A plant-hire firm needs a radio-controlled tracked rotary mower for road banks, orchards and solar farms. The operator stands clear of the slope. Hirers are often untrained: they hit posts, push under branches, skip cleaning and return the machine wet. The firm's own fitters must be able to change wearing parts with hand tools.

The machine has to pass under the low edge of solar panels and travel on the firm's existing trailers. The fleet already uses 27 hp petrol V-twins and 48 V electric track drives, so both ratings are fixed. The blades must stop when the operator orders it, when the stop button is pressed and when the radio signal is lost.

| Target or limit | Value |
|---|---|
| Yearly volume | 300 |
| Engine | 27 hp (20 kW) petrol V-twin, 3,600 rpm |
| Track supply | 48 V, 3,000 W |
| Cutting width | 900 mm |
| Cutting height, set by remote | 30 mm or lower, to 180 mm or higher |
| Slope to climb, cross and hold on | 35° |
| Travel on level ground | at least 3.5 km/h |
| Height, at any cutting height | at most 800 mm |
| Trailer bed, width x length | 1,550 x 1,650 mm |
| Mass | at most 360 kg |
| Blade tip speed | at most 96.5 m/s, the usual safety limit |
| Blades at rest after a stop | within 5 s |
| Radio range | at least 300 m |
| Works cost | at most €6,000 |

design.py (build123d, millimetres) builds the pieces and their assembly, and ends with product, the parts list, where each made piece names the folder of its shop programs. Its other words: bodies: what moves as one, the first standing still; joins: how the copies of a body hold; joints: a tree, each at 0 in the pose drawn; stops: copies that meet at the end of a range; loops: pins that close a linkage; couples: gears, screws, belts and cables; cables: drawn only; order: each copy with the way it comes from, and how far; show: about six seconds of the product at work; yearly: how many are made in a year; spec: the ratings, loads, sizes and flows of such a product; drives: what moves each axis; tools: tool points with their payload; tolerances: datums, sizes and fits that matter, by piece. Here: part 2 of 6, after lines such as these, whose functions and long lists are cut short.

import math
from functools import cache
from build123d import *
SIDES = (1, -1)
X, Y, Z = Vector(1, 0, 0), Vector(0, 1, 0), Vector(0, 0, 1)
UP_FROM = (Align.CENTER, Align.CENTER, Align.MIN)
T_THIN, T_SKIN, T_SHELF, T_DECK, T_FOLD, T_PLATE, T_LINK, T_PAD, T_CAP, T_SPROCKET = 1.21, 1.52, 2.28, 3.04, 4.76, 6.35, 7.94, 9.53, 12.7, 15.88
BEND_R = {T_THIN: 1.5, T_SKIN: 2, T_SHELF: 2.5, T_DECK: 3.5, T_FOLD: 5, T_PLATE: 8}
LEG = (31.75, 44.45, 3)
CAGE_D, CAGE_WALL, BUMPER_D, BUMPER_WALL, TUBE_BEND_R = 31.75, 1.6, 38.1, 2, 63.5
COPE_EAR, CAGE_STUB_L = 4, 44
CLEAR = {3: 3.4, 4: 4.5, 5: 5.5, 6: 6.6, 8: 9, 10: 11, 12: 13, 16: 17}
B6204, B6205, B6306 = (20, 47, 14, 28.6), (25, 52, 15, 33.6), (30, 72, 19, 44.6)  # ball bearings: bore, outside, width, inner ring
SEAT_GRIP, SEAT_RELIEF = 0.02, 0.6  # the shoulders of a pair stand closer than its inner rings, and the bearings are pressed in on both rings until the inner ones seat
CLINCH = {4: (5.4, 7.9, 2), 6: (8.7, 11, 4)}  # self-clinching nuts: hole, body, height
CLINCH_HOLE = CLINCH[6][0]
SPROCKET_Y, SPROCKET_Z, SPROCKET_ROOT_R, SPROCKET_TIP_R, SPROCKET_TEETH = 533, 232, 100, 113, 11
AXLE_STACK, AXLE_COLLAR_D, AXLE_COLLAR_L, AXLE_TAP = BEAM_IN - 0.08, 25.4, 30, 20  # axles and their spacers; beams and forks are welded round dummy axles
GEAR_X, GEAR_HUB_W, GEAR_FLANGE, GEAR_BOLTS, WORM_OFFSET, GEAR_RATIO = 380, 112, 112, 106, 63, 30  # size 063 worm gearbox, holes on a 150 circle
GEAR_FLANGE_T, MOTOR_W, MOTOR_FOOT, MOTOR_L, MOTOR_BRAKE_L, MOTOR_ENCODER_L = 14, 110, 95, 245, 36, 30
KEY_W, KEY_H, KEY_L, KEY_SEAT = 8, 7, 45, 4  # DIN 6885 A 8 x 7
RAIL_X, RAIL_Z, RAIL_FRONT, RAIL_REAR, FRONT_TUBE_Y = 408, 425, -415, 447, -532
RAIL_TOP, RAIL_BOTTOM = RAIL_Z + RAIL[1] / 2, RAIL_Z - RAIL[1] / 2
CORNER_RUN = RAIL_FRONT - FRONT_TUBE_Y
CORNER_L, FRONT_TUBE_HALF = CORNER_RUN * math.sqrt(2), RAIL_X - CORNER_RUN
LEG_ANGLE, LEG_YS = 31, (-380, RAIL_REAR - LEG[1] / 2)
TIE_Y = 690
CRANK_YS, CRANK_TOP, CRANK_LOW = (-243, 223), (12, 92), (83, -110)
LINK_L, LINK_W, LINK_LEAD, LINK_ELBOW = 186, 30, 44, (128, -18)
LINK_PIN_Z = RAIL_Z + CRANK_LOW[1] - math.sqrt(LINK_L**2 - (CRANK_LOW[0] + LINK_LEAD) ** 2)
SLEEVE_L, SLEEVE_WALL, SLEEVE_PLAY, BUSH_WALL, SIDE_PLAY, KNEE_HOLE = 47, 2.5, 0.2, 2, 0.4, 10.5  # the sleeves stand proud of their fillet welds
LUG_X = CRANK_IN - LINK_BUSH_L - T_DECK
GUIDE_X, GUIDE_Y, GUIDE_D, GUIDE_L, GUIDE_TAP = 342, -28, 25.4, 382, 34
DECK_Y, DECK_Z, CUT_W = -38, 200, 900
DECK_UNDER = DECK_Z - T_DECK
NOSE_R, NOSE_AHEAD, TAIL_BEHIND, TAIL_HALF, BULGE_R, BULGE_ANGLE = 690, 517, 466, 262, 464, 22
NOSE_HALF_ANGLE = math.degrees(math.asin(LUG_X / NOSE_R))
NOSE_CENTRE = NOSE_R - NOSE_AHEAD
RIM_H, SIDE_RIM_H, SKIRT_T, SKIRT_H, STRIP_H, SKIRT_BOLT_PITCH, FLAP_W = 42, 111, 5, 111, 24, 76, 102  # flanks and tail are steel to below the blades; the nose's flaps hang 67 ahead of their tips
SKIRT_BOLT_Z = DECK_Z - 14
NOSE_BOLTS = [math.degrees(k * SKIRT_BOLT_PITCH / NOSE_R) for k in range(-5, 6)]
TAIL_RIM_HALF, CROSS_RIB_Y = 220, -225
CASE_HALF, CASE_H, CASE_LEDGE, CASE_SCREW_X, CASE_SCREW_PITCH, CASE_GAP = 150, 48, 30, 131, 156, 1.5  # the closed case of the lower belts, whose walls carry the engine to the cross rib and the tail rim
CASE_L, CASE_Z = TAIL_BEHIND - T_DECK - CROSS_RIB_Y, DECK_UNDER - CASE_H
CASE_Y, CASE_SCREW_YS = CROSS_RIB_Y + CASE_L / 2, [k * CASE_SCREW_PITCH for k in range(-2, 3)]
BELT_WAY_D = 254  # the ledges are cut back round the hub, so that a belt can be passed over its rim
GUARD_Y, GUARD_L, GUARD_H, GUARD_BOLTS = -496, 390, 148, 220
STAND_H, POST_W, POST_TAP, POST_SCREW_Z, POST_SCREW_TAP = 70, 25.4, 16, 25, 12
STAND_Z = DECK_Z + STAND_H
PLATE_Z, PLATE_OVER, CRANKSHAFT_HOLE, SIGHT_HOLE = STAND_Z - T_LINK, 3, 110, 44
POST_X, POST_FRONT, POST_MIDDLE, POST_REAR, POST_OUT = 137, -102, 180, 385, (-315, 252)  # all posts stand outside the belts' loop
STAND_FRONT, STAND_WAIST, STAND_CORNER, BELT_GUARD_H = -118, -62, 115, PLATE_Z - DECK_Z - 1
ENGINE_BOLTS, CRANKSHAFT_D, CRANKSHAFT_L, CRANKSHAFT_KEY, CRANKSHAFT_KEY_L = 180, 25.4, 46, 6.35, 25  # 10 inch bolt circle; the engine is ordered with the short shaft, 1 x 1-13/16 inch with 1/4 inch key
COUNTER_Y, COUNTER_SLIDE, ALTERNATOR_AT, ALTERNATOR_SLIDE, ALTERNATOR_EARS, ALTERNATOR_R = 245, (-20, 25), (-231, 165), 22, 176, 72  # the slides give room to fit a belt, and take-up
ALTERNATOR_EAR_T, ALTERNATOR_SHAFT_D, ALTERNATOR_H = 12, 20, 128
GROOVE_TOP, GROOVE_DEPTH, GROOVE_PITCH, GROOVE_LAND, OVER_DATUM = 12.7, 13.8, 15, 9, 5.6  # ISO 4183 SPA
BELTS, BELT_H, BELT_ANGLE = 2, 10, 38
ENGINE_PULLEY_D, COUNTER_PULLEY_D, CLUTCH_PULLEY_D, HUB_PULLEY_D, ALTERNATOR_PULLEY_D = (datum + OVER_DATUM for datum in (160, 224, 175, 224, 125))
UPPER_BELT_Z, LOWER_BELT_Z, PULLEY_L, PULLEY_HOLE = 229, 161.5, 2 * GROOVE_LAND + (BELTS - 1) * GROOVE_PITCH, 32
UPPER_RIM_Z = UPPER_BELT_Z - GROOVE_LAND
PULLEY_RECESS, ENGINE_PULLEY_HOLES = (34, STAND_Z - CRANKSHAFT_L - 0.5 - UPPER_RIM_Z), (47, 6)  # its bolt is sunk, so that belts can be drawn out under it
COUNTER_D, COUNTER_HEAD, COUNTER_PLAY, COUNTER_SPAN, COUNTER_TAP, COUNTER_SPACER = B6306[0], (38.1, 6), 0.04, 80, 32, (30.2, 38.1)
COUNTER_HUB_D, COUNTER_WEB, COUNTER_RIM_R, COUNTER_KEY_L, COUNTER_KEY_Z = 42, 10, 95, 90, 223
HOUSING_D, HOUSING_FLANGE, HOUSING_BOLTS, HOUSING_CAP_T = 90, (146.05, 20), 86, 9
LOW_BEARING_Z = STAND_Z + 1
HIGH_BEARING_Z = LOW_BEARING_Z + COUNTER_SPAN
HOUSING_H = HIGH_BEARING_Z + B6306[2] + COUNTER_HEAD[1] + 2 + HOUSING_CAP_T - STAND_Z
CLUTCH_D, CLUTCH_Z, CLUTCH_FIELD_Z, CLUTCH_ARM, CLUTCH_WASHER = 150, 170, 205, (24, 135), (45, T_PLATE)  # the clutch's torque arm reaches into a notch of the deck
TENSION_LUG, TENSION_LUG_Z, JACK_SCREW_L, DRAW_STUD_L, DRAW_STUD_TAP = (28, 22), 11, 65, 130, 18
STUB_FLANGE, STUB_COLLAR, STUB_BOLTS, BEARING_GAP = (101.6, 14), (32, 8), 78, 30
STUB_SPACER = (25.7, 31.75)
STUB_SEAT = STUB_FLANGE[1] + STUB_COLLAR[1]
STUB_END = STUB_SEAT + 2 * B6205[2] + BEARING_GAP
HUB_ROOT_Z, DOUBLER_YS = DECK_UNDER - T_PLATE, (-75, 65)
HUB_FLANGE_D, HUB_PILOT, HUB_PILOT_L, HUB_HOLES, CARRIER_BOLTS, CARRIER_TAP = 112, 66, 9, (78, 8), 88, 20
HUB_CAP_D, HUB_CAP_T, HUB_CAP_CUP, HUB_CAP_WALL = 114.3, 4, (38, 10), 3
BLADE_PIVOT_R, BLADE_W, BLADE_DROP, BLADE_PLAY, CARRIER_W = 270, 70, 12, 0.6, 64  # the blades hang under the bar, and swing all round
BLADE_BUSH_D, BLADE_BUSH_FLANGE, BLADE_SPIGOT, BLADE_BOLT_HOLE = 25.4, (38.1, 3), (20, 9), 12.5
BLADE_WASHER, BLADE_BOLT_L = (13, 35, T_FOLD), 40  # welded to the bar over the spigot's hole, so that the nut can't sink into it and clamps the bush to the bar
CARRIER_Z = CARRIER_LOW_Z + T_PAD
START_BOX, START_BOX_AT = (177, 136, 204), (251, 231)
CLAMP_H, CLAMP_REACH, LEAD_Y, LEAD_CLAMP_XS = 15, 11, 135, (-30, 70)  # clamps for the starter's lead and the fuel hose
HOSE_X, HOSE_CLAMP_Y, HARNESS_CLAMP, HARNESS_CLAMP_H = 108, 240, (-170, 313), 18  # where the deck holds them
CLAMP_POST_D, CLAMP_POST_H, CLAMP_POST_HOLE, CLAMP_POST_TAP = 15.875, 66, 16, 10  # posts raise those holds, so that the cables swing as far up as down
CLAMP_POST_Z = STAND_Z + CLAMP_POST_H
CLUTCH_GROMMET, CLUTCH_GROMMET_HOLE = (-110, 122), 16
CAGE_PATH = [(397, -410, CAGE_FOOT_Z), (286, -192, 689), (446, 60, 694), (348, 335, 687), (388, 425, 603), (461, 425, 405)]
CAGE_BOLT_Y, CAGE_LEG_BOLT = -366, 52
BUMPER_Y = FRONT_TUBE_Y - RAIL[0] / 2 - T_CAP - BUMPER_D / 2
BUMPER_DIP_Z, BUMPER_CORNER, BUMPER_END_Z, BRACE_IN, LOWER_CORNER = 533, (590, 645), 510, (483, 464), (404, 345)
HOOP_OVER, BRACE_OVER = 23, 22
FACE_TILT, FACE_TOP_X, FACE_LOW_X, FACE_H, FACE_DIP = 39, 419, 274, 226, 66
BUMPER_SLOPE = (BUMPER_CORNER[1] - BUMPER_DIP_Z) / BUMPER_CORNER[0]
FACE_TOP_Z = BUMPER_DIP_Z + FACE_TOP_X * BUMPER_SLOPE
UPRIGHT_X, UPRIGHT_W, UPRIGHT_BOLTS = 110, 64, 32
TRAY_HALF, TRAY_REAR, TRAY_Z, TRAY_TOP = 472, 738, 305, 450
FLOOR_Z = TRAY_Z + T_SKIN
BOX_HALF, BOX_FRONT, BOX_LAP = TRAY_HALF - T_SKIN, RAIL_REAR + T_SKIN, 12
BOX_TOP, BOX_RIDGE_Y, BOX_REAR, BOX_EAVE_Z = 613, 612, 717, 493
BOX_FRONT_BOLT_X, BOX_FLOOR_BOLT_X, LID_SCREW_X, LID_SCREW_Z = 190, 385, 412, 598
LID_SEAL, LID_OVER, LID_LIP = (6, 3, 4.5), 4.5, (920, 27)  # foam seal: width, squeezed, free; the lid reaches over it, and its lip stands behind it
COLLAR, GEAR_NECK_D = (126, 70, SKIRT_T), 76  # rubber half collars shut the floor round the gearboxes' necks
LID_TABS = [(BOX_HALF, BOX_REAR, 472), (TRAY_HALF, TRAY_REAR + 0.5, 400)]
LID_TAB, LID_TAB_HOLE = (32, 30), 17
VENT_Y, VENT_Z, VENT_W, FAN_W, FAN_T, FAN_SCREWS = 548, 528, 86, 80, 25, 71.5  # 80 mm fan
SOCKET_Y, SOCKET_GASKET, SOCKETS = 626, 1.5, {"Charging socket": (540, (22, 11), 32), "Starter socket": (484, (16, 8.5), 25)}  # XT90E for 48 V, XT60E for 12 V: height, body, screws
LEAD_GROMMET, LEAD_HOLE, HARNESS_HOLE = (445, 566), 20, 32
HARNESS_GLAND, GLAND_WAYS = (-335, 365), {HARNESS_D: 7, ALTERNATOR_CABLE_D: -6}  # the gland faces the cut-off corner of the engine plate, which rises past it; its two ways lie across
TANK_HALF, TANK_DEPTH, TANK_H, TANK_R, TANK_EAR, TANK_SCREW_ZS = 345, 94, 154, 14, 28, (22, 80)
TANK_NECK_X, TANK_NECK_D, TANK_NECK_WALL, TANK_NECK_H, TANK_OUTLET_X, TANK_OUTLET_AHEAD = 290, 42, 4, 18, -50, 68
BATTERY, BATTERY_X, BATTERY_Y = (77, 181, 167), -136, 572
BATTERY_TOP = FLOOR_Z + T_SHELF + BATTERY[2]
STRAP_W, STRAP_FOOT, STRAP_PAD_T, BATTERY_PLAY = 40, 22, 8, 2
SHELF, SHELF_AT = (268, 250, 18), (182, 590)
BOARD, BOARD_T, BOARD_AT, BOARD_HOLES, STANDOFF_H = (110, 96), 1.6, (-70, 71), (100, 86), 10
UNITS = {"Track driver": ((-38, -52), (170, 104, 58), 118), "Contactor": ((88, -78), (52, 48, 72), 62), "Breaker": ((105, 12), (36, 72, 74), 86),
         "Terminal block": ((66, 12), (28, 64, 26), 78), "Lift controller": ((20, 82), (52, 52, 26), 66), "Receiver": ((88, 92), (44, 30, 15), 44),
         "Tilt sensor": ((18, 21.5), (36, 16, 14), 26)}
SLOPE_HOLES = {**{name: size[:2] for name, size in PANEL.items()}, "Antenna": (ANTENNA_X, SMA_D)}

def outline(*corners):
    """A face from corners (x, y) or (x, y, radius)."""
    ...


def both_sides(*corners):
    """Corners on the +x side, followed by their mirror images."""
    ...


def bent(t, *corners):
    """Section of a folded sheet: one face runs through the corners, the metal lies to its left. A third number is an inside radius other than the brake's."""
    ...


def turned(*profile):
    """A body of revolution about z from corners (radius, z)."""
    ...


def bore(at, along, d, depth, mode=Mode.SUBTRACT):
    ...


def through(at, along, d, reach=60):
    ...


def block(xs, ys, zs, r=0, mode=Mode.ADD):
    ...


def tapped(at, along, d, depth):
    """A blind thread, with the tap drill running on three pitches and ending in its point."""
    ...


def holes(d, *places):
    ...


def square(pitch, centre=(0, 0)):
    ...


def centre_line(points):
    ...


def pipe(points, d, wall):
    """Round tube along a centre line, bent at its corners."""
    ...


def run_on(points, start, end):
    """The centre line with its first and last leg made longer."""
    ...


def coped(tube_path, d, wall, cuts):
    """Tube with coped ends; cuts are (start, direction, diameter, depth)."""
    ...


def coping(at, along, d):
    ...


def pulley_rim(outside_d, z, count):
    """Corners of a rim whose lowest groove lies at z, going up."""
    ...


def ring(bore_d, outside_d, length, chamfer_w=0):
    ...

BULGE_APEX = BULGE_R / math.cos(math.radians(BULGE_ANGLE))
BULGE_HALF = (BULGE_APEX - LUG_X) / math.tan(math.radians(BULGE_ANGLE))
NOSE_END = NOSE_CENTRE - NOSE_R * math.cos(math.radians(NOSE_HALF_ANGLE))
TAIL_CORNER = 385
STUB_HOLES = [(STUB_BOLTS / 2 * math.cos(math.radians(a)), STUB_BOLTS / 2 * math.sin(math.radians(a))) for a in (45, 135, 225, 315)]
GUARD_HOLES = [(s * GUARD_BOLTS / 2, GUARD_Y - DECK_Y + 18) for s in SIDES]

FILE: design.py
@cache
def make_deck_top():
    bend = BEND_R[T_DECK]
    edge = both_sides((0, NOSE_CENTRE - NOSE_R / math.cos(math.radians(NOSE_HALF_ANGLE)), NOSE_R), (LUG_X, NOSE_END), (LUG_X, -BULGE_HALF, bend), (BULGE_APEX, 0, BULGE_R),
                      (LUG_X, BULGE_HALF, bend), (LUG_X, TAIL_CORNER, bend + T_DECK), (TAIL_HALF, TAIL_BEHIND, bend + T_DECK))
    with BuildPart() as part:
        with BuildSketch():
            add(outline(*edge))
            holes(CLEAR[8], *STUB_HOLES)
            holes(SIGHT_HOLE, (0, 0))
            holes(CLEAR[6], *GUARD_HOLES)
            holes(GUIDE_D + 2, *[(s * GUIDE_X, GUIDE_Y - DECK_Y) for s in SIDES])
            with Locations((0, COUNTER_Y + sum(COUNTER_SLIDE) / 2)):
                SlotCenterToCenter(COUNTER_SLIDE[1] - COUNTER_SLIDE[0], CLUTCH_D + 6, rotation=90, mode=Mode.SUBTRACT)
            add(outline(*both_sides((CLUTCH_ARM[0] / 2 + 1, COUNTER_Y + COUNTER_SLIDE[0] - CLUTCH_ARM[1] - 3, 3), (CLUTCH_ARM[0] / 2 + 1, COUNTER_Y))), mode=Mode.SUBTRACT)
        extrude(amount=T_DECK)
    return part.part


@cache
def make_left_side_rim():
    """Butt-welded to the nose rim and the tail rim; the origin is level with the links' bolts."""
    with BuildPart() as part:
        section = bent(T_DECK, (LUG_X, NOSE_END + T_DECK * math.cos(math.radians(NOSE_HALF_ANGLE))), (LUG_X, -BULGE_HALF), (BULGE_APEX, 0, BULGE_R - T_DECK), (LUG_X, BULGE_HALF),
                       (LUG_X, TAIL_CORNER), (TAIL_HALF, TAIL_BEHIND), (TAIL_RIM_HALF, TAIL_BEHIND))
        extrude(Pos(0, 0, DECK_UNDER - LINK_PIN_Z) * section, SIDE_RIM_H, dir=-Z)
        for y in CRANK_YS:
            through((LUG_X, y - LINK_LEAD - DECK_Y, 0), X, KNEE_HOLE, 6)
    return part.part


@cache
def make_right_side_rim():
    with BuildPart() as part:
        add(make_left_side_rim())
        mirror(about=Plane.YZ, mode=Mode.REPLACE)
    return part.part


def nose_band(inner_r, t, top, height, half_angle, hole_d, slits=()):
    """A strip rolled to the deck's nose, with the skirt's row of holes; its origin is the centre of its curve, level with the holes."""
    with BuildPart() as part:
        section = Plane.XZ * outline((inner_r, top), (inner_r + t, top), (inner_r + t, top - height), (inner_r, top - height))
        revolve(section.rotate(Axis.Z, -90 - half_angle), Axis.Z, 2 * half_angle)
        for angle in NOSE_BOLTS:
            way = -Y.rotate(Axis.Z, angle)
            through(way * inner_r, way, hole_d, 10)
        for angle in slits:
            way = -Y.rotate(Axis.Z, angle)
            extrude(Plane(way * inner_r, x_dir=Z.cross(way), z_dir=way) * flap_slit(), 10, both=True, mode=Mode.SUBTRACT)
    return part.part


def flap_slit():
    return outline(*both_sides((1.5, -STRIP_H / 2 - 3), (1.5, -SKIRT_H)))


@cache
def make_nose_rim():
    return nose_band(NOSE_R - T_DECK, T_DECK, DECK_UNDER - SKIRT_BOLT_Z, RIM_H, NOSE_HALF_ANGLE, CLEAR[6])


@cache
def make_nose_skirt():
    return nose_band(NOSE_R, SKIRT_T, STRIP_H / 2, SKIRT_H, NOSE_HALF_ANGLE - 1, CLEAR[6], [math.degrees((k + 0.6) * FLAP_W / NOSE_R) for k in range(-4, 4)])


@cache
def make_nose_strip():
    return nose_band(NOSE_R + SKIRT_T, T_DECK, STRIP_H / 2, STRIP_H, NOSE_HALF_ANGLE - 1, CLEAR[6])


@cache
def make_tail_rim():
    """The rigid rear guard, and the deck's rear beam"""
    with BuildPart() as part:
        Box(2 * TAIL_RIM_HALF, SIDE_RIM_H, T_DECK, align=(Align.CENTER, Align.MAX, Align.MIN))
    return part.part


@cache
def make_cross_rib():
    """The deck's front beam, from rim to rim beside the front links"""
    with BuildPart() as part:
        Box(2 * (LUG_X - T_DECK), CASE_H, T_FOLD, align=(Align.CENTER, Align.MAX, Align.MIN))
    return part.part


@cache
def make_case_wall():
    """The origin is the middle of the belt case's underside"""
    with BuildPart() as part:
        extrude(Plane.XZ * bent(T_DECK, (CASE_HALF - CASE_LEDGE, 0), (CASE_HALF, 0), (CASE_HALF, CASE_H)), CASE_L / 2, both=True)
        for y in CASE_SCREW_YS:
            through((CASE_SCREW_X, y, 0), Z, CLINCH_HOLE, 5)
        for s in SIDES:  # at both ends, as one piece serves both sides
            through((0, s * CASE_Y, 0), Z, BELT_WAY_D, 5)
    return part.part


CASE_SCREWS = [(s * CASE_SCREW_X, CASE_Y + y) for s in SIDES for y in CASE_SCREW_YS]


@cache
def make_case_floor():
    """Shuts the belts off from the cutting chamber, and drains round the hub"""
    with BuildPart() as part:
        with BuildSketch():
            add(outline(*both_sides((CASE_HALF, CROSS_RIB_Y - T_FOLD, 4), (CASE_HALF, CROSS_RIB_Y + CASE_L - 1, 4))))
            holes(HUB_FLANGE_D + 2 * CASE_GAP, (0, 0))
            holes(CLEAR[6] + 0.9, *CASE_SCREWS)
        extrude(amount=T_SHELF)
    return part.part


@cache
def make_deck_lug():
    """Doubles the rim under a link's bolt"""
    with BuildPart() as part:
        with BuildSketch():
            add(outline(*both_sides((11.5, -45, 6), (11.5, 15, 6))))
            holes(KNEE_HOLE, (0, 0))
        extrude(amount=T_DECK / 2, both=True)
    return part.part


@cache
def make_deck_doubler():
    """Takes the cutter's load to the case's walls"""
    with BuildPart() as part:
        with BuildSketch():
            add(outline(*both_sides(*[(CASE_HALF - T_DECK, y, 3) for y in DOUBLER_YS])))
            holes(CLEAR[8], *STUB_HOLES)
        extrude(amount=T_PLATE)
    return part.part


@cache
def make_silencer_guard():
    """The origin is the foot of its front face."""
    with BuildPart() as part:
        extrude(Plane.YZ * bent(T_THIN, (32, T_THIN), (T_THIN, T_THIN), (T_THIN, GUARD_H - 32), (32, GUARD_H), (100, GUARD_H)), GUARD_L / 2, both=True)
        with BuildSketch(Plane.XZ):
            with Locations((0, 62)), GridLocations(14, 32, 26, 3):
                SlotOverall(24, 6, rotation=90)
        extrude(amount=5, both=True, mode=Mode.SUBTRACT)
        with BuildSketch(Plane.XY.offset(GUARD_H)):
            with Locations((0, 66)), GridLocations(14, 0, 26, 1):
                SlotOverall(44, 6, rotation=90)
        extrude(amount=5, both=True, mode=Mode.SUBTRACT)
        for x, y in GUARD_HOLES:
            through((x, y + DECK_Y - GUARD_Y, 0), Z, CLINCH_HOLE, 5)
    return part.part


STAND_SIDE, STAND_OUT, STAND_REAR = POST_X + POST_W / 2, POST_OUT[0] - POST_W / 2, POST_REAR + POST_W / 2
GUARD_LINE = [(-STAND_SIDE, STAND_WAIST), (STAND_OUT, STAND_WAIST - STAND_OUT - STAND_SIDE), (STAND_OUT, STAND_REAR - STAND_CORNER), (STAND_OUT + STAND_CORNER, STAND_REAR)]
# Posts, and the way their side holes look; the belt guard is screwed to the first four
POSTS = [(-POST_X, POST_FRONT, -X), (*POST_OUT, -X), (-POST_X, POST_REAR, Y), (POST_X, POST_REAR, Y), (POST_X, POST_MIDDLE, X), (POST_X, POST_FRONT, X)]
GUARD_SCREWS = [(Vector(x, y) + way * (POST_W / 2), way) for x, y, way in POSTS[:4]]
HOUSING_HOLES, ALTERNATOR_HOLES = square(HOUSING_BOLTS, (0, COUNTER_Y)), [(ALTERNATOR_AT[0], ALTERNATOR_AT[1] + s * ALTERNATOR_EARS / 2) for s in SIDES]
HOSE_CLAMP, LEAD_CLAMPS = (HOSE_X + CLAMP_REACH, HOSE_CLAMP_Y), [(x, LEAD_Y + CLAMP_REACH) for x in LEAD_CLAMP_XS]
CLAMP_POSTS, CLAMP_POST_L = [HOSE_CLAMP, HARNESS_CLAMP], CLAMP_POST_Z - PLATE_Z


@cache
def make_engine_post():
    with BuildPart() as part:
        Box(POST_W, POST_W, PLATE_Z - DECK_Z, align=UP_FROM)
        tapped((0, 0, PLATE_Z - DECK_Z), -Z, 10, POST_TAP)
        tapped((POST_W / 2, 0, POST_SCREW_Z), -X, 6, POST_SCREW_TAP)
    return part.part


@cache
def make_engine_plate():
    """Carries engine, countershaft and alternator, and roofs the upper belts"""
    with BuildPart() as part:
        with BuildSketch():
            add(outline((STAND_SIDE, STAND_REAR), (STAND_SIDE, STAND_FRONT), (-STAND_SIDE, STAND_FRONT), *GUARD_LINE))
            offset(amount=PLATE_OVER)
            holes(CRANKSHAFT_HOLE, (0, 0))
            holes(CLEAR[10], *square(ENGINE_BOLTS), *[post[:2] for post in POSTS])
            holes(CLUTCH_GROMMET_HOLE, CLUTCH_GROMMET)
            holes(4, *LEAD_CLAMPS)
            holes(CLAMP_POST_HOLE, *CLAMP_POSTS)
            for width, middles in ((COUNTER_HUB_D + 4, [(0, COUNTER_Y)]), (CLEAR[10], HOUSING_HOLES)):
                with Locations(*[(x, y + sum(COUNTER_SLIDE) / 2) for x, y in middles]):
                    SlotCenterToCenter(COUNTER_SLIDE[1] - COUNTER_SLIDE[0], width, rotation=90, mode=Mode.SUBTRACT)
            for width, middles in ((ALTERNATOR_SHAFT_D + 6, [ALTERNATOR_AT]), (CLEAR[10], ALTERNATOR_HOLES)):
                with Locations(*middles):
                    SlotCenterToCenter(2 * ALTERNATOR_SLIDE, width, mode=Mode.SUBTRACT)
        extrude(amount=T_LINK)
    return part.part


@cache
def make_clamp_post():
    """Stands in its hole in the engine plate, flush below, and is welded round on top"""
    with BuildPart() as part:
        Cylinder(CLAMP_POST_D / 2, CLAMP_POST_L, align=UP_FROM)
        tapped((0, 0, CLAMP_POST_L), -Z, 4, CLAMP_POST_TAP)
    return part.part


@cache
def make_belt_wall():
    """Closes the upper belts in toward the silencer and on the left"""
    with BuildPart() as part:
        extrude(bent(T_SKIN, (STAND_SIDE, STAND_REAR + T_SKIN), (STAND_SIDE, STAND_FRONT), (-STAND_SIDE - T_SKIN, STAND_FRONT)), BELT_GUARD_H, dir=Z)
    return part.part


@cache
def make_belt_guard():
    """Comes off for a change of belts; its slots let their heat out and keep a finger out"""
    with BuildPart() as part:
        extrude(Pos(0, 0, 0.5) * bent(T_SKIN, (-STAND_SIDE, STAND_FRONT + 0.5), *GUARD_LINE, (STAND_SIDE - 0.5, STAND_REAR)), BELT_GUARD_H - 0.5, dir=Z)
        with BuildSketch(Plane.XZ.offset(-STAND_REAR)):
            with Locations((0, BELT_GUARD_H / 2)), GridLocations(10, 0, 22, 1):
                SlotOverall(40, 4, rotation=90)
        extrude(amount=5, both=True, mode=Mode.SUBTRACT)
        with BuildSketch(Plane.YZ.offset(STAND_OUT)):
            with Locations((ALTERNATOR_AT[1] + 15, BELT_GUARD_H / 2)), GridLocations(10, 0, 10, 1):
                SlotOverall(40, 4, rotation=90)
        extrude(amount=5, both=True, mode=Mode.SUBTRACT)
        for at, way in GUARD_SCREWS:
            through(at + Z * POST_SCREW_Z, way, CLEAR[6] + 0.9, 5)
    return part.part


def tension_lug(hole_d):
    with BuildPart() as part:
        with BuildSketch():
            add(outline(*both_sides((TENSION_LUG[0] / 2, -TENSION_LUG_Z), (TENSION_LUG[0] / 2, TENSION_LUG[1] - TENSION_LUG_Z, 6))))
            holes(hole_d, (0, 0))
        extrude(amount=T_PAD)
    return part.part


@cache
def make_draw_lug():
    """A nut behind it draws the countershaft back"""
    return tension_lug(CLEAR[8])


@cache
def make_jack_lug():
    """Its screw pushes the alternator outward"""
    return tension_lug(8)


UPPER_RIM = {d: pulley_rim(d, GROOVE_LAND, BELTS) for d in (ENGINE_PULLEY_D, COUNTER_PULLEY_D, ALTERNATOR_PULLEY_D)}
ENGINE_PULLEY_INSIDE = [(CRANKSHAFT_D / 2, PULLEY_L), (CRANKSHAFT_D / 2, PULLEY_RECESS[1]), (PULLEY_RECESS[0] / 2, PULLEY_RECESS[1]), (PULLEY_RECESS[0] / 2, 0)]
CRANKSHAFT_KEYWAY_TO = CRANKSHAFT_D / 2 + 3


@cache
def make_engine_pulley():
    with BuildPart() as part:
        add(turned(*UPPER_RIM[ENGINE_PULLEY_D], *ENGINE_PULLEY_INSIDE))
        block((0, CRANKSHAFT_KEYWAY_TO), (-CRANKSHAFT_KEY / 2, CRANKSHAFT_KEY / 2), (0, PULLEY_L), mode=Mode.SUBTRACT)
        with PolarLocations(*ENGINE_PULLEY_HOLES, start_angle=30):
            Cylinder(PULLEY_HOLE / 2, PULLEY_L, align=UP_FROM, mode=Mode.SUBTRACT)
    return part.part


COUNTER_HUB_L, COUNTER_WEB_Z, COUNTER_KEYWAY_TO = LOW_BEARING_Z - UPPER_RIM_Z, PULLEY_L - COUNTER_WEB, COUNTER_D / 2 + KEY_H - KEY_SEAT + 0.3
COUNTER_HUB = [(COUNTER_HUB_D / 2 + 2, PULLEY_L), (COUNTER_HUB_D / 2, PULLEY_L + 2), (COUNTER_HUB_D / 2, COUNTER_HUB_L - 1), (COUNTER_HUB_D / 2 - 1, COUNTER_HUB_L)]
COUNTER_INSIDE = [(COUNTER_D / 2, COUNTER_HUB_L), (COUNTER_D / 2, COUNTER_WEB_Z + 0.8), (COUNTER_D / 2 + 0.8, COUNTER_WEB_Z), (COUNTER_RIM_R - 3, COUNTER_WEB_Z), (COUNTER_RIM_R, COUNTER_WEB_Z - 3), (COUNTER_RIM_R, 0)]


@cache
def make_counter_pulley():
    """Dished over the clutch's field"""
    with BuildPart() as part:
        add(turned(*UPPER_RIM[COUNTER_PULLEY_D], *COUNTER_HUB, *COUNTER_INSIDE))
        block((0, COUNTER_KEYWAY_TO), (-KEY_W / 2, KEY_W / 2), (0, COUNTER_HUB_L), mode=Mode.SUBTRACT)
        with PolarLocations(64, 8):
            Cylinder(PULLEY_HOLE / 2, PULLEY_L, align=UP_FROM, mode=Mode.SUBTRACT)
    return part.part


COUNTER_END_Z = CLUTCH_Z + 1
COUNTER_SEAT, COUNTER_L = LOW_BEARING_Z - COUNTER_END_Z, HIGH_BEARING_Z + B6306[2] - COUNTER_END_Z
COUNTER_R = (COUNTER_D - COUNTER_PLAY) / 2
COUNTERSHAFT = [(COUNTER_R - 1, 0), (COUNTER_R, 1), (COUNTER_R, COUNTER_SEAT - 2), (COUNTER_D / 2, COUNTER_SEAT - 1), (COUNTER_D / 2, COUNTER_L), (COUNTER_HEAD[0] / 2, COUNTER_L), (COUNTER_HEAD[0] / 2, COUNTER_L + COUNTER_HEAD[1])]


@cache
def make_countershaft():
    """One bolt clamps clutch, pulley, inner rings and spacer against its head; the origin is its lower end"""
    with BuildPart() as part:
        add(turned((0, 0), *COUNTERSHAFT, (0, COUNTERSHAFT[-1][1])))
        tapped((0, 0, 0), Z, 12, COUNTER_TAP)
        with BuildSketch(Plane.YZ.offset(COUNTER_D / 2 - KEY_SEAT)):
            with Locations((0, COUNTER_KEY_Z - COUNTER_END_Z)):
                SlotOverall(COUNTER_KEY_L, KEY_W, rotation=90)
        extrude(amount=KEY_H, mode=Mode.SUBTRACT)
    return part.part


@cache
def make_counter_spacer():
    return ring(*COUNTER_SPACER, COUNTER_SPAN - B6306[2])


HOUSING_SEAT, HOUSING_SHOULDERS = (B6306[1] - 2 * SEAT_GRIP) / 2, (LOW_BEARING_Z + B6306[2] + SEAT_RELIEF - STAND_Z, HIGH_BEARING_Z - STAND_Z)
HOUSING_OUTSIDE = [(HOUSING_FLANGE[0] / 2, 0), (HOUSING_FLANGE[0] / 2, HOUSING_FLANGE[1]), (HOUSING_D / 2 + 3, HOUSING_FLANGE[1]), (HOUSING_D / 2, HOUSING_FLANGE[1] + 3), (HOUSING_D / 2, HOUSING_H - 1), (HOUSING_D / 2 - 1, HOUSING_H)]
HOUSING_INSIDE = [(HOUSING_SEAT + 0.8, HOUSING_H), (HOUSING_SEAT, HOUSING_H - 0.8), (HOUSING_SEAT, HOUSING_SHOULDERS[1]), (HOUSING_SEAT - 3.5, HOUSING_SHOULDERS[1]),
                  (HOUSING_SEAT - 3.5, HOUSING_SHOULDERS[0]), (HOUSING_SEAT, HOUSING_SHOULDERS[0]), (HOUSING_SEAT, 0.8), (HOUSING_SEAT + 0.8, 0)]


@cache
def make_counter_housing():
    """Its flange covers the plate's slot wherever it stands"""
    with BuildPart() as part:
        add(turned(*HOUSING_OUTSIDE, *HOUSING_INSIDE))
        for x, y in square(HOUSING_BOLTS):
            bore((x, y, 0), Z, CLEAR[10], HOUSING_FLANGE[1])
        tapped((0, HOUSING_FLANGE[0] / 2, TENSION_LUG_Z), -Y, 8, DRAW_STUD_TAP)
    return part.part


@cache
def make_clutch_washer():
    return ring(CLEAR[12], *CLUTCH_WASHER)


HUB_SEAT, HUB_SHOULDERS = (B6205[1] - SEAT_GRIP) / 2, (-STUB_SEAT - B6205[2] - SEAT_RELIEF, B6205[2] - STUB_END)
HUB_RIM, HUB_FACE = pulley_rim(HUB_PULLEY_D, LOWER_BELT_Z - HUB_ROOT_Z, BELTS), CARRIER_Z - HUB_ROOT_Z
HUB_BOTTOM, HUB_DISH_R, HUB_DISH_Z = HUB_FACE - HUB_PILOT_L, 96, 0.8 - STUB_SEAT
HUB_BODY = [(HUB_PILOT / 2 - 1, HUB_BOTTOM), (HUB_PILOT / 2, HUB_BOTTOM + 1), (HUB_PILOT / 2, HUB_FACE), (HUB_FLANGE_D / 2, HUB_FACE), (HUB_FLANGE_D / 2, HUB_RIM[0][1])]
HUB_INSIDE = [(HUB_DISH_R, HUB_RIM[-1][1]), (HUB_DISH_R, HUB_DISH_Z), (HUB_SEAT + 0.8, HUB_DISH_Z), (HUB_SEAT, HUB_DISH_Z - 0.8), (HUB_SEAT, HUB_SHOULDERS[0]), (HUB_SEAT - 3.5, HUB_SHOULDERS[0]),
              (HUB_SEAT - 3.5, HUB_SHOULDERS[1]), (HUB_SEAT, HUB_SHOULDERS[1]), (HUB_SEAT, HUB_BOTTOM + 0.8), (HUB_SEAT + 0.8, HUB_BOTTOM)]
CARRIER_HOLES = [(CARRIER_BOLTS / 2 * math.cos(math.radians(a)), CARRIER_BOLTS / 2 * math.sin(math.radians(a))) for a in (45, 135, 225, 315)]


@cache
def make_cutter_hub():
    """The holes in its web drain its dish; the origin is the stub's root"""
    with BuildPart() as part:
        add(turned(*HUB_BODY, *HUB_RIM, *HUB_INSIDE))
        for x, y in CARRIER_HOLES:
            tapped((x, y, HUB_FACE), Z, 10, CARRIER_TAP)
        with Locations((0, 0, HUB_RIM[0][1])), PolarLocations(*HUB_HOLES):
            Cylinder(PULLEY_HOLE / 2, PULLEY_L, align=UP_FROM, mode=Mode.SUBTRACT)
    return part.part


HUB_CAP_H, HUB_CAP_R = HUB_CAP_CUP[1] + HUB_CAP_WALL, HUB_CAP_CUP[0] / 2 + HUB_CAP_WALL
HUB_CAP = [(HUB_CAP_R - 2, -HUB_CAP_H), (HUB_CAP_R, 2 - HUB_CAP_H), (HUB_CAP_R, -HUB_CAP_T), (HUB_CAP_D / 2 - 0.5, -HUB_CAP_T), (HUB_CAP_D / 2, 0.5 - HUB_CAP_T), (HUB_CAP_D / 2, 0)]


@cache
def make_hub_cap():
    """Turns with the cutter, and shuts the lower bearing and the stub's end in"""
    with BuildPart() as part:
        add(turned((0, -HUB_CAP_H), *HUB_CAP, (0, 0)))
        bore((0, 0, 0), -Z, *HUB_CAP_CUP)
        for x, y in CARRIER_HOLES:
            bore((x, y, 0), -Z, CLEAR[10], HUB_CAP_T)
    return part.part


STUB = [(B6205[0] / 2 - 1, 0.5 - STUB_END), (B6205[0] / 2, 1.5 - STUB_END), (B6205[0] / 2, -STUB_SEAT), (STUB_COLLAR[0] / 2, -STUB_SEAT), (STUB_COLLAR[0] / 2, -STUB_FLANGE[1] - 2),
        (STUB_COLLAR[0] / 2 + 2, -STUB_FLANGE[1]), (STUB_FLANGE[0] / 2, -STUB_FLANGE[1]), (STUB_FLANGE[0] / 2, 0)]


@cache
def make_stub_axle():
    with BuildPart() as part:
        add(turned((0, STUB[0][1]), *STUB, (0, 0)))
        tapped((0, 0, STUB[0][1]), Z, 10, AXLE_TAP)
        for x, y in STUB_HOLES:
            bore((x, y, 0), -Z, 8, STUB_FLANGE[1])
    return part.part


@cache
def make_stub_spacer():
    return ring(*STUB_SPACER, BEARING_GAP)


@cache
def make_blade_carrier_bar():
    half, waist, belly = CARRIER_W / 2, 120, 66
    with BuildPart() as part:
        with BuildSketch():
            add(outline(*both_sides((0, -belly, 200), (waist, -half, 200), (BLADE_PIVOT_R + half, -half, half), (BLADE_PIVOT_R + half, half, half), (waist, half, 200), (0, belly, 200))))
            holes(HUB_PILOT + 0.3, (0, 0))
            holes(CLEAR[10], *CARRIER_HOLES)
            holes(BLADE_SPIGOT[0], *[(s * BLADE_PIVOT_R, 0) for s in SIDES])
        extrude(amount=T_PAD)
    return part.part


@cache
def make_blade_washer():
    """The blade nut's seat; it is welded to the carrier bar round a dummy bush and bolt"""
    return ring(*BLADE_WASHER)


BLADE_BUSH_L, BLADE_SPIGOT_R = T_FOLD + BLADE_PLAY, BLADE_SPIGOT[0] / 2 - 0.025
BLADE_BUSH = [(BLADE_SPIGOT_R - 0.5, BLADE_SPIGOT[1]), (BLADE_SPIGOT_R, BLADE_SPIGOT[1] - 0.5), (BLADE_SPIGOT_R, 0), (BLADE_BUSH_D / 2, 0), (BLADE_BUSH_D / 2, -BLADE_BUSH_L),
              (BLADE_BUSH_FLANGE[0] / 2, -BLADE_BUSH_L), (BLADE_BUSH_FLANGE[0] / 2, -BLADE_BUSH_L - BLADE_BUSH_FLANGE[1])]


@cache
def make_blade_bush():
    """Its spigot takes the blade's pull into the bar, and its flange carries the blade; the origin is its shoulder"""
    return turned((BLADE_BOLT_HOLE / 2, BLADE_SPIGOT[1]), *BLADE_BUSH, (BLADE_BOLT_HOLE / 2, BLADE_BUSH[-1][1]))


BLADE_KNEES, BLADE_BEVEL, BLADE_LAND = (52, 92), 30, 0.4
BLADE_TIP = math.sqrt((CUT_W / 2) ** 2 - (BLADE_W / 2) ** 2) - BLADE_PIVOT_R
BLADE_EDGE_FROM, BLADE_RELIEF = BLADE_KNEES[1] + 26, 20

@cache
def make_swing_blade():
    """Swing blade, cranked down below its bolt, with its leading edge ground; the origin is its pivot"""
    half, top = BLADE_W / 2, T_FOLD - BLADE_DROP
    run = (T_FOLD - BLADE_LAND) / math.tan(math.radians(BLADE_BEVEL))
    with BuildPart() as part:
        extrude(Plane.XZ * bent(T_FOLD, (-half, 0), (BLADE_KNEES[0], 0, 16), (BLADE_KNEES[1], -BLADE_DROP, 16), (BLADE_TIP, -BLADE_DROP)), half, both=True)
        extrude(outline((-half, -half, half), (BLADE_TIP, -half), (BLADE_TIP, half), (-half, half, half)), 40, both=True, mode=Mode.INTERSECT)
        through((0, 0, 0), Z, BLADE_BUSH_D + 0.5, 10)
        through((BLADE_EDGE_FROM, -half, 0), Z, BLADE_RELIEF)
        extrude(Plane.YZ.offset(BLADE_EDGE_FROM) * outline((-half, top), (-half, BLADE_LAND - BLADE_DROP), (run - half, top)), BLADE_TIP, mode=Mode.SUBTRACT)
    return part.part


START_SCREW_DOWN, START_GROMMET = 12, (0, 187)


@cache
def make_battery_box_wall():
    """Two of these angles close the starter battery's box; the origin is the middle of its floor."""
    x, y, h = START_BOX[0] / 2, START_BOX[1] / 2, START_BOX[2]
    with BuildPart() as part:
        extrude(bent(T_SHELF, (T_SHELF - x, -y), (x, -y), (x, y)), h)
        through((x, 0, h - START_SCREW_DOWN), X, CLINCH[4][0], 5)
        through((START_GROMMET[0], -y, START_GROMMET[1]), Y, LEAD_HOLE, 5)
    return part.part


@cache
def make_battery_box_lid():
    x, drop = START_BOX[0] / 2 + T_SKIN, 30
    with BuildPart() as part:
        extrude(Plane.XZ * bent(T_SKIN, (x, -drop), (x, T_SKIN), (-x, T_SKIN), (-x, -drop)), START_BOX[1] / 2 + 3, both=True)
        through((0, 0, -START_SCREW_DOWN - 2), X, CLEAR[4], 100)
    return part.part


# ---------------------------------------------------------------- cage and bumper

CAGE_CORNERS = [Vector(*p) for p in CAGE_PATH]
CAGE_RISE = (CAGE_CORNERS[1] - CAGE_CORNERS[0]).normalized()
CAGE_STUB_MITRE = CAGE_RISE.get_angle(Z)


def cage_line(s):
    return run_on([Vector(s * x, y, z) for x, y, z in CAGE_PATH], -CAGE_STUB_L, 0)


@cache
def make_left_cage_rail():
    return pipe(cage_line(1), CAGE_D, CAGE_WALL)


@cache
def make_cage_stub():
    """The rail's slanted foot is sawn apart and butt-welded on"""
    with BuildPart() as part:
        add(pipe([Z * -CAGE_D, Z * CAGE_STUB_L], CAGE_D, CAGE_WALL))
        split(bisect_by=Plane((0, 0, 0), z_dir=Z.rotate(Axis.Y, -CAGE_STUB_MITRE)), keep=Keep.TOP)
    return part.part


@cache
def make_right_cage_rail():
    with BuildPart() as part:
        add(make_left_cage_rail())
        mirror(about=Plane.YZ, mode=Mode.REPLACE)
    return part.part


def cage_knee(k):
    """The middle of the left rail's bend at that corner, and its heading there."""
    arc = centre_line(CAGE_CORNERS[k - 1:k + 2]).edges().filter_by(GeomType.CIRCLE)[0]
    return arc @ 0.5, (CAGE_CORNERS[k] - CAGE_CORNERS[k - 1]).normalized().add((CAGE_CORNERS[k + 1] - CAGE_CORNERS[k]).normalized()).normalized()


def crossbar_plan(k):
    knee, way = cage_knee(k)
    return run_on([X * -knee.X, X * knee.X], -COPE_EAR - 2, -COPE_EAR - 2), [coping(X * (s * knee.X), Vector(s * way.X, way.Y, way.Z), CAGE_D) for s in SIDES]


@cache
def make_front_crossbar():
    line, cuts = crossbar_plan(1)
    return coped(line, CAGE_D, CAGE_WALL, cuts)


@cache
def make_rear_crossbar():
    line, cuts = crossbar_plan(3)
    return coped(line, CAGE_D, CAGE_WALL, cuts)


CAGE_FOOT_HOLES = [(0, CAGE_BOLT_Y - RAIL_FRONT), (-CORNER_RUN / 2, -CORNER_RUN / 2)]


@cache
def make_cage_front_foot():
    """Follows the chassis' corner, which is its origin."""
    half, ahead, behind = 21, CORNER_L / 2 + 24, CAGE_FOOT_HOLES[0][1] + 16
    tip, across, mitre = Vector(-1, -1).normalized() * ahead, Vector(1, -1).normalized() * half, half * math.tan(math.radians(22.5))
    with BuildPart() as part:
        with BuildSketch():
            add(outline((half, behind, 12), (-12, behind, 10), (-42, 34, 10), (-42, 2 * mitre - 30, 10), (*tuple(tip - across)[:2], 12), (*tuple(tip + across)[:2], 12), (half, -mitre, 20)))
            holes(CLEAR[10], *CAGE_FOOT_HOLES)
        extrude(amount=T_FOLD / 2, both=True)
    return part.part


LEG_WAY = Vector(math.sin(math.radians(LEG_ANGLE)), 0, -math.cos(math.radians(LEG_ANGLE)))
LEG_OUT = LEG_WAY.cross(Y)
LEG_TOP = Vector(RAIL_X, LEG_YS[1], RAIL_BOTTOM)


@cache
def make_cage_rear_foot():
    """A shelf square to the cage's tube and a tab on the rear leg; x stands out from the leg, y runs up it, the origin is its bolt."""
    bolt = LEG_TOP + LEG_WAY * CAGE_LEG_BOLT + LEG_OUT * (LEG[0] / 2)
    local = lambda v: Vector(v.dot(LEG_OUT), -v.dot(LEG_WAY))
    end, up = local(CAGE_CORNERS[-1] - bolt), local(CAGE_CORNERS[-2] - CAGE_CORNERS[-1]).normalized()
    outward = up.cross(Z)
    knee, tip = end - outward * (end.X / outward.X), end + outward * 22
    with BuildPart() as part:
        extrude(bent(T_FOLD, (tip.X, tip.Y), (knee.X, knee.Y), (0, -18)), 20, both=True)
        through((0, 0, 0), X, CLEAR[10], 6)
    return part.part


BUMPER_BOLTS = [(s * UPRIGHT_X + k * UPRIGHT_BOLTS / 2, RAIL_Z) for s in SIDES for k in SIDES]
TOP_HOOP = [Vector(x, 0, z) for x, z in both_sides((0, BUMPER_DIP_Z), BUMPER_CORNER, (BUMPER_CORNER[0], BUMPER_END_Z))]
TOP_HOOP = [TOP_HOOP[k] for k in (2, 1, 0, 4, 3)]
LOWER_HOOP = [Vector(x, 0, z) for x, z in both_sides(BRACE_IN, LOWER_CORNER)]
BRACE_WAY = (TOP_HOOP[0] - LOWER_HOOP[0]).normalized()
BRACE_L = (TOP_HOOP[0] - LOWER_HOOP[0]).length
FACE = Plane((0, BUMPER_Y, FACE_TOP_Z), x_dir=X, z_dir=-Y.rotate(Axis.X, -FACE_TILT))


def face_hoop_plan():
    corners = [Vector(x, y) for x, y in both_sides((FACE_TOP_X, 0), (FACE_LOW_X, -FACE_H))]
    ways = [Vector(s, 0, BUMPER_SLOPE).normalized() for s in SIDES]
    return run_on(corners, -COPE_EAR, -COPE_EAR), [coping(at, Vector(w.X, w.dot(FACE.y_dir), w.dot(FACE.z_dir)), BUMPER_D) for at, w in zip((corners[0], corners[-1]), ways)]


def lower_hoop_plan():
    return run_on(LOWER_HOOP, -COPE_EAR, -COPE_EAR), [coping(Vector(s * BRACE_IN[0], 0, BRACE_IN[1]), Vector(s * BRACE_WAY.X, 0, BRACE_WAY.Z), BUMPER_D) for s in SIDES]


@cache
def make_bumper_top_hoop():
    return pipe(run_on(TOP_HOOP, HOOP_OVER, HOOP_OVER), BUMPER_D, BUMPER_WALL)


@cache
def make_bumper_lower_hoop():
    line, cuts = lower_hoop_plan()
    return coped(line, BUMPER_D, BUMPER_WALL, cuts)


@cache
def make_bumper_face_hoop():
    line, cuts = face_hoop_plan()
    return coped(line, BUMPER_D, BUMPER_WALL, cuts)


BRACE_LINE = [Z * -BRACE_OVER, Z * (BRACE_L - COPE_EAR)]
BRACE_COPE = coping(Z * BRACE_L, Vector(-BRACE_WAY.X, 0, BRACE_WAY.Z), BUMPER_D)


@cache
def make_bumper_brace():
    return coped(BRACE_LINE, BUMPER_D, BUMPER_WALL, [BRACE_COPE])


@cache
def make_tube_cap():
    with BuildPart() as part:
        Cylinder(BUMPER_D / 2 - 1, T_SHELF, align=UP_FROM)
    return part.part


@cache
def make_face_plate():
    with BuildPart() as part:
        extrude(outline(*both_sides((0, -FACE_DIP, 200), (FACE_TOP_X + 2, 3, 6), (FACE_LOW_X + 1, -FACE_H - 2, TUBE_BEND_R))), T_SHELF)
    return part.part


@cache
def make_bumper_upright():
    """Joins the hoops behind the face plate; the origin lies between its bolts"""
    with BuildPart() as part:
        with BuildSketch():
            add(outline(*both_sides((18, LOWER_CORNER[1] - 8 - RAIL_Z, 4), (UPRIGHT_W / 2, -25, 10), (UPRIGHT_W / 2, 25, 10), (22, BUMPER_DIP_Z + UPRIGHT_X * BUMPER_SLOPE + 6 - RAIL_Z, 4))))
            holes(10, *[(s * UPRIGHT_BOLTS / 2, 0) for s in SIDES])
        extrude(amount=T_CAP)
    return part.part


# ---------------------------------------------------------------- rear box and tank; the box's pieces share the product's axes

STRAP_HALF = 2 * BATTERY[0] + T_SHELF + BATTERY_PLAY
STRAP_HOLES = [(BATTERY_X + s * (STRAP_HALF + STRAP_FOOT / 2 + 2), BATTERY_Y) for s in SIDES]
TANK_SCREWS = [(s * (TANK_HALF + TANK_EAR / 2), RAIL_TOP + z) for s in SIDES for z in TANK_SCREW_ZS]
LID_SLOPE = Plane((0, (BOX_RIDGE_Y + BOX_REAR) / 2, (BOX_TOP + BOX_EAVE_Z) / 2), x_dir=X, z_dir=(0, BOX_TOP - BOX_EAVE_Z, BOX_REAR - BOX_RIDGE_Y))


@cache
def make_box_tray():
    relief, middle, half = BEND_R[T_SKIN] + T_SKIN + 1.5, (RAIL_REAR + TRAY_REAR) / 2, (TRAY_REAR - RAIL_REAR) / 2
    with BuildPart() as part:
        extrude(Plane.YZ * bent(T_SKIN, (RAIL_REAR, TRAY_TOP), (RAIL_REAR, TRAY_Z), (TRAY_REAR, TRAY_Z), (TRAY_REAR, TRAY_TOP)), TRAY_HALF - relief, both=True)
        extrude(Plane.XZ.offset(-middle) * bent(T_SKIN, (-TRAY_HALF, TRAY_TOP), (-TRAY_HALF, TRAY_Z), (TRAY_HALF, TRAY_Z), (TRAY_HALF, TRAY_TOP)), half - relief, both=True)
        for y in (RAIL_REAR, TRAY_REAR - T_SKIN):
            block((-BOX_HALF + 0.2, BOX_HALF - 0.2), (y, y + T_SKIN), (TRAY_Z + relief, TRAY_TOP))
        for s in SIDES:
            inner = sorted((s * (TRAY_HALF - T_SKIN), s * TRAY_HALF))
            block(inner, (BOX_FRONT + 0.2, TRAY_REAR - T_SKIN - 0.2), (TRAY_Z + relief, TRAY_TOP))
            block((s * GEAR_X - MOTOR_W / 2 - 2, s * GEAR_X + MOTOR_W / 2 + 2), (SPROCKET_Y + WORM_OFFSET - MOTOR_W / 2 - 2, SPROCKET_Y + WORM_OFFSET + MOTOR_W / 2 + 2), (TRAY_Z - 1, TRAY_Z + 5), 8, Mode.SUBTRACT)
            through((s * BOX_FRONT_BOLT_X, RAIL_REAR, RAIL_Z), Y, CLEAR[10] + 1, 5)
            through((s * BOX_FLOOR_BOLT_X, TIE_Y, TRAY_Z), Z, CLEAR[10] + 1, 5)
            through((s * TRAY_HALF, LID_TABS[1][1] - LID_TAB_HOLE, LID_TABS[1][2]), X, CLINCH_HOLE, 5)
        for x, y in STRAP_HOLES:
            through((x, y, TRAY_Z), Z, CLINCH_HOLE, 5)
        through((HARNESS_GLAND[0], RAIL_REAR, HARNESS_GLAND[1]), Y, HARNESS_HOLE + 0.4, 5)
    return part.part


def under_lid(gap, front, low):
    """The side view of the room that lies so far inside the lid."""
    slope = math.atan2(BOX_TOP - BOX_EAVE_Z, BOX_REAR - BOX_RIDGE_Y)
    eave, ridge = (BOX_REAR - gap, BOX_EAVE_Z - gap * math.tan(math.pi / 4 - slope / 2), 3), (BOX_RIDGE_Y - gap * math.tan(slope / 2), BOX_TOP - gap, 3)
    return outline((front, low), (BOX_REAR - gap, low), eave, ridge, (front, BOX_TOP - gap))


@cache
def make_box_wall():
    low = TRAY_TOP - BOX_LAP
    with BuildPart() as part:
        extrude(Pos(0, 0, low) * bent(T_SKIN, (-BOX_HALF, BOX_REAR), (-BOX_HALF, BOX_FRONT), (BOX_HALF, BOX_FRONT), (BOX_HALF, BOX_REAR)), BOX_TOP - low)
        extrude(Plane.YZ * under_lid(LID_SEAL[1], BOX_FRONT, low), TRAY_HALF, both=True, mode=Mode.INTERSECT)
        for s in SIDES:
            through((s * BOX_HALF, VENT_Y, VENT_Z), X, FAN_W - 6, 5)
            for y, z in square(FAN_SCREWS, (VENT_Y, VENT_Z)):
                through((s * BOX_HALF, y, z), X, CLEAR[4], 5)
            through((s * BOX_HALF, LID_TABS[0][1] - LID_TAB_HOLE, LID_TABS[0][2]), X, CLINCH_HOLE, 5)
            through((s * LID_SCREW_X, BOX_FRONT, LID_SCREW_Z), Y, CLEAR[6], 5)
            through((s * LEAD_GROMMET[0], BOX_FRONT, LEAD_GROMMET[1]), Y, HARNESS_HOLE, 5)
        for x, z in TANK_SCREWS:
            through((x, BOX_FRONT, z), Y, CLINCH_HOLE, 5)
        for z, (w, h), screws in SOCKETS.values():
            block((BOX_HALF - 5, BOX_HALF + 5), (SOCKET_Y - w / 2 - 0.3, SOCKET_Y + w / 2 + 0.3), (z - h / 2 - 0.3, z + h / 2 + 0.3), mode=Mode.SUBTRACT)
            for k in SIDES:
                through((BOX_HALF, SOCKET_Y + k * screws / 2, z), X, CLEAR[3], 5)
    return part.part


@cache
def make_box_lid():
    step, skirt = TRAY_TOP + LID_SEAL[1], LID_TABS[1][1]
    with BuildPart() as part:
        section = bent(T_SKIN, (BOX_FRONT - LID_OVER, BOX_TOP), (BOX_RIDGE_Y, BOX_TOP), (BOX_REAR, BOX_EAVE_Z), (BOX_REAR, step), (skirt, step), (skirt, LID_TABS[1][2] - 40))
        extrude(Plane.YZ * section, TRAY_HALF + T_SHELF, both=True)
        for x, hole in SLOPE_HOLES.values():
            through(LID_SLOPE.origin + X * x, LID_SLOPE.z_dir, hole + 0.4, 5)
    return part.part


@cache
def make_lid_lip():
    """Stiffens the lid's front edge behind the seal, and takes its front screws; the origin is the middle of its top edge"""
    with BuildPart() as part:
        with BuildSketch():
            add(outline(*both_sides((LID_LIP[0] / 2, -LID_LIP[1], 6), (LID_LIP[0] / 2, 0))))
            holes(CLINCH_HOLE, *[(s * LID_SCREW_X, LID_SCREW_Z - BOX_TOP) for s in SIDES])
        extrude(amount=T_SKIN)
    return part.part


@cache
def make_drive_collar():
    """The origin is the worm's axis"""
    with BuildPart() as part:
        with BuildSketch():
            add(outline(*both_sides((COLLAR[0] / 2, 0), (COLLAR[0] / 2, COLLAR[1], 8))))
            holes(GEAR_NECK_D - 0.6, (0, 0))
        extrude(amount=COLLAR[2])
    return part.part


@cache
def make_lid_tab():
    with BuildPart() as part:
        with BuildSketch():
            add(outline((0, -LID_TAB[1] / 2), (0, LID_TAB[1] / 2), (-LID_TAB[0], LID_TAB[1] / 2, 8), (-LID_TAB[0], -LID_TAB[1] / 2, 8)))
            holes(CLEAR[6] + 0.9, (-LID_TAB_HOLE, 0))
        extrude(amount=T_SHELF / 2, both=True)
    return part.part


@cache
def make_vent_cover():
    with BuildPart() as part:
        with BuildSketch():
            RectangleRounded(VENT_W, VENT_W, 4)
            with GridLocations(0, 6, 1, 11):
                SlotOverall(60, 3, mode=Mode.SUBTRACT)
            holes(CLEAR[4], *square(FAN_SCREWS))
        extrude(amount=T_SKIN)
    return part.part


def unit_screws(name):
    (x, y), _, span = UNITS[name]
    return [(x, y + s * span / 2) for s in SIDES]


@cache
def make_shelf():
    """Carries the electrics; the origin is the middle of its top"""
    half = SHELF[0] / 2
    with BuildPart() as part:
        extrude(Plane.XZ * bent(T_SHELF, (half, -SHELF[2]), (half, 0), (-half, 0), (-half, -SHELF[2])), SHELF[1] / 2, both=True)
        for x, y in (place for name in UNITS for place in unit_screws(name)):
            through((x, y, 0), Z, CLINCH[4][0], 5)
        for x, y in BOARD_SCREWS:
            through((BOARD_AT[0] + x, BOARD_AT[1] + y, 0), Z, 4.2, 5)
    return part.part


BOARD_SCREWS = [(a * BOARD_HOLES[0] / 2, b * BOARD_HOLES[1] / 2) for a in SIDES for b in SIDES]


@cache
def make_relay_board():
    with BuildPart() as part:
        with BuildSketch():
            Rectangle(*BOARD)
            holes(3.2, *BOARD_SCREWS)
        extrude(amount=BOARD_T)
    return part.part


@cache
def make_battery_tray():
    """Locates the four blocks"""
    half = BATTERY[1] / 2 + T_SHELF + BATTERY_PLAY
    with BuildPart() as part:
        extrude(Plane.YZ * bent(T_SHELF, (-half, 22), (-half, 0), (half, 0), (half, 22)), 2 * BATTERY[0] - 4, both=True)
    return part.part


@cache
def make_battery_strap():
    half, inner, top = STRAP_HALF + STRAP_FOOT + 2, STRAP_HALF - T_SHELF, BATTERY_TOP + STRAP_PAD_T - FLOOR_Z
    with BuildPart() as part:
        extrude(Plane.XZ * bent(T_SHELF, (-half, 0), (-inner, 0), (-inner, top), (inner, top), (inner, 0), (half, 0)), STRAP_W / 2, both=True)
        for x, _ in STRAP_HOLES:
            through((x - BATTERY_X, 0, 0), Z, CLEAR[6], 5)
    return part.part


@cache
def make_tank_shell():
    """Top, front and bottom of the 9.5 litre tank; the origin is the middle of its lower rear edge."""
    with BuildPart() as part:
        extrude(Plane.YZ * bent(T_SKIN, (0, TANK_H), (-TANK_DEPTH, TANK_H, TANK_R), (-TANK_DEPTH, 0, TANK_R), (0, 0)), TANK_HALF, both=True)
        through((TANK_NECK_X, -TANK_DEPTH / 2 + 6, TANK_H), Z, TANK_NECK_D - 2 * TANK_NECK_WALL, 5)
        through((TANK_OUTLET_X, -TANK_OUTLET_AHEAD + 8, 0), Z, 9, 5)
    return part.part


@cache
def make_tank_end():
    with BuildPart() as part:
        extrude(outline((0, T_SKIN), (0, TANK_H - T_SKIN), (T_SKIN - TANK_DEPTH, TANK_H - T_SKIN, TANK_R), (T_SKIN - TANK_DEPTH, T_SKIN, TANK_R)), T_SKIN / 2, both=True)
    return part.part


@cache
def make_tank_back():
    ear = TANK_SCREW_ZS[1] + 16
    with BuildPart() as part:
        with BuildSketch():
            add(outline(*both_sides((TANK_HALF + TANK_EAR, 0, 4), (TANK_HALF + TANK_EAR, ear, 8), (TANK_HALF + 1, ear), (TANK_HALF + 1, TANK_H))))
            holes(CLEAR[6] + 0.4, *[(x, z - RAIL_TOP) for x, z in TANK_SCREWS])
        extrude(amount=T_SKIN)
    return part.part


TANK_NECK = [(TANK_NECK_D / 2 - 1.5, TANK_NECK_H), (TANK_NECK_D / 2, TANK_NECK_H - 1.5), (TANK_NECK_D / 2, 8), (TANK_NECK_D / 2 - 1.5, 8), (TANK_NECK_D / 2 - 1.5, 0)]


@cache
def make_tank_neck():
    """M42 x 1.5 for the cap"""
    return turned((TANK_NECK_D / 2 - TANK_NECK_WALL, TANK_NECK_H), *TANK_NECK, (TANK_NECK_D / 2 - TANK_NECK_WALL, 0))


TANK_BOSS = (22.225, 14)


@cache
def make_tank_boss():
    """M10 x 1 for the fuel tap"""
    return ring(10, *TANK_BOSS)


# ---------------------------------------------------------------- bought parts

FLANGE_BOLT = {6: (14, 10, 6.5), 8: (18, 13, 8), 10: (21, 15, 9), 12: (26, 18, 11)}  # DIN 6921: flange, across flats, height
NUT = {3: (5.5, 2.4, 4), 4: (7, 3.2, 5), 6: (10, 5.2, 7), 8: (13, 6.8, 9.2), 10: (16, 8.4, 11.4), 12: (18, 10.8, 14.4), 16: (24, 14.8, 19.6)}  # ISO 10511: across flats, hexagon, over all
HEX_HEAD = {6: (10, 4), 8: (13, 5.3), 11.11: (16, 7), 12: (18, 7.5), 16: (24, 10)}  # ISO 4017: across flats, height
BUTTON_HEAD = {6: (10.5, 3.3), 8: (14, 4.4), 10: (17.5, 5.5)}  # ISO 7380
FLANGE_BOLTS = {"Axle bolt": (10, 20), "Gearbox bolt": (10, 35), "Lug bolt": (10, 35), "Bracket bolt": (10, 60), "Post bolt": (10, 20), "Bearing bolt": (10, 35), "Knee bolt": (10, 35), "Carrier bolt": (10, 30),
                "Bumper bolt": (10, 50), "Guide bolt": (10, 120), "Cage front bolt": (10, 25), "Cage rear bolt": (10, 50), "Box bolt": (10, 55),
                "Box floor bolt": (10, 20), "Panel bolt": (6, 10), "Guard bolt": (6, 10), "Belt guard bolt": (6, 10), "Clutch bolt": (12, 35), "Anchor bolt": (12, 65)}
BUTTON_SCREWS = {"Spindle screw": (8, 20), "Stub screw": (10, 20), "Engine bolt": (10, 25), "Case screw": (6, 10)}
SLIDE_BOLT_L = 45
LOCK_NUTS = {"Bearing nut": 10, "Bracket nut": 10, "Knee nut": 10, "Guide nut": 10, "Slide nut": 10, "Draw nut": 8, "Cage rear nut": 10, "Box nut": 10, "Blade nut": 12, "Anchor nut": 12, "Rod nut": 16,
             "Gearbox nut": 10, "Lug nut": 10, "Skirt nut": 6, "Fan nut": 4, "Socket nut": 3}
PAN_HEAD = {3: (5.6, 2.4), 4: (8, 3.1), 6: (12, 4.6)}  # ISO 7045


def hexagon(across, z, height):
    with BuildPart() as part:
        with BuildSketch(Plane.XY.offset(z)):
            RegularPolygon(across / 2, 6, major_radius=False)
        extrude(amount=height)
    return part.part
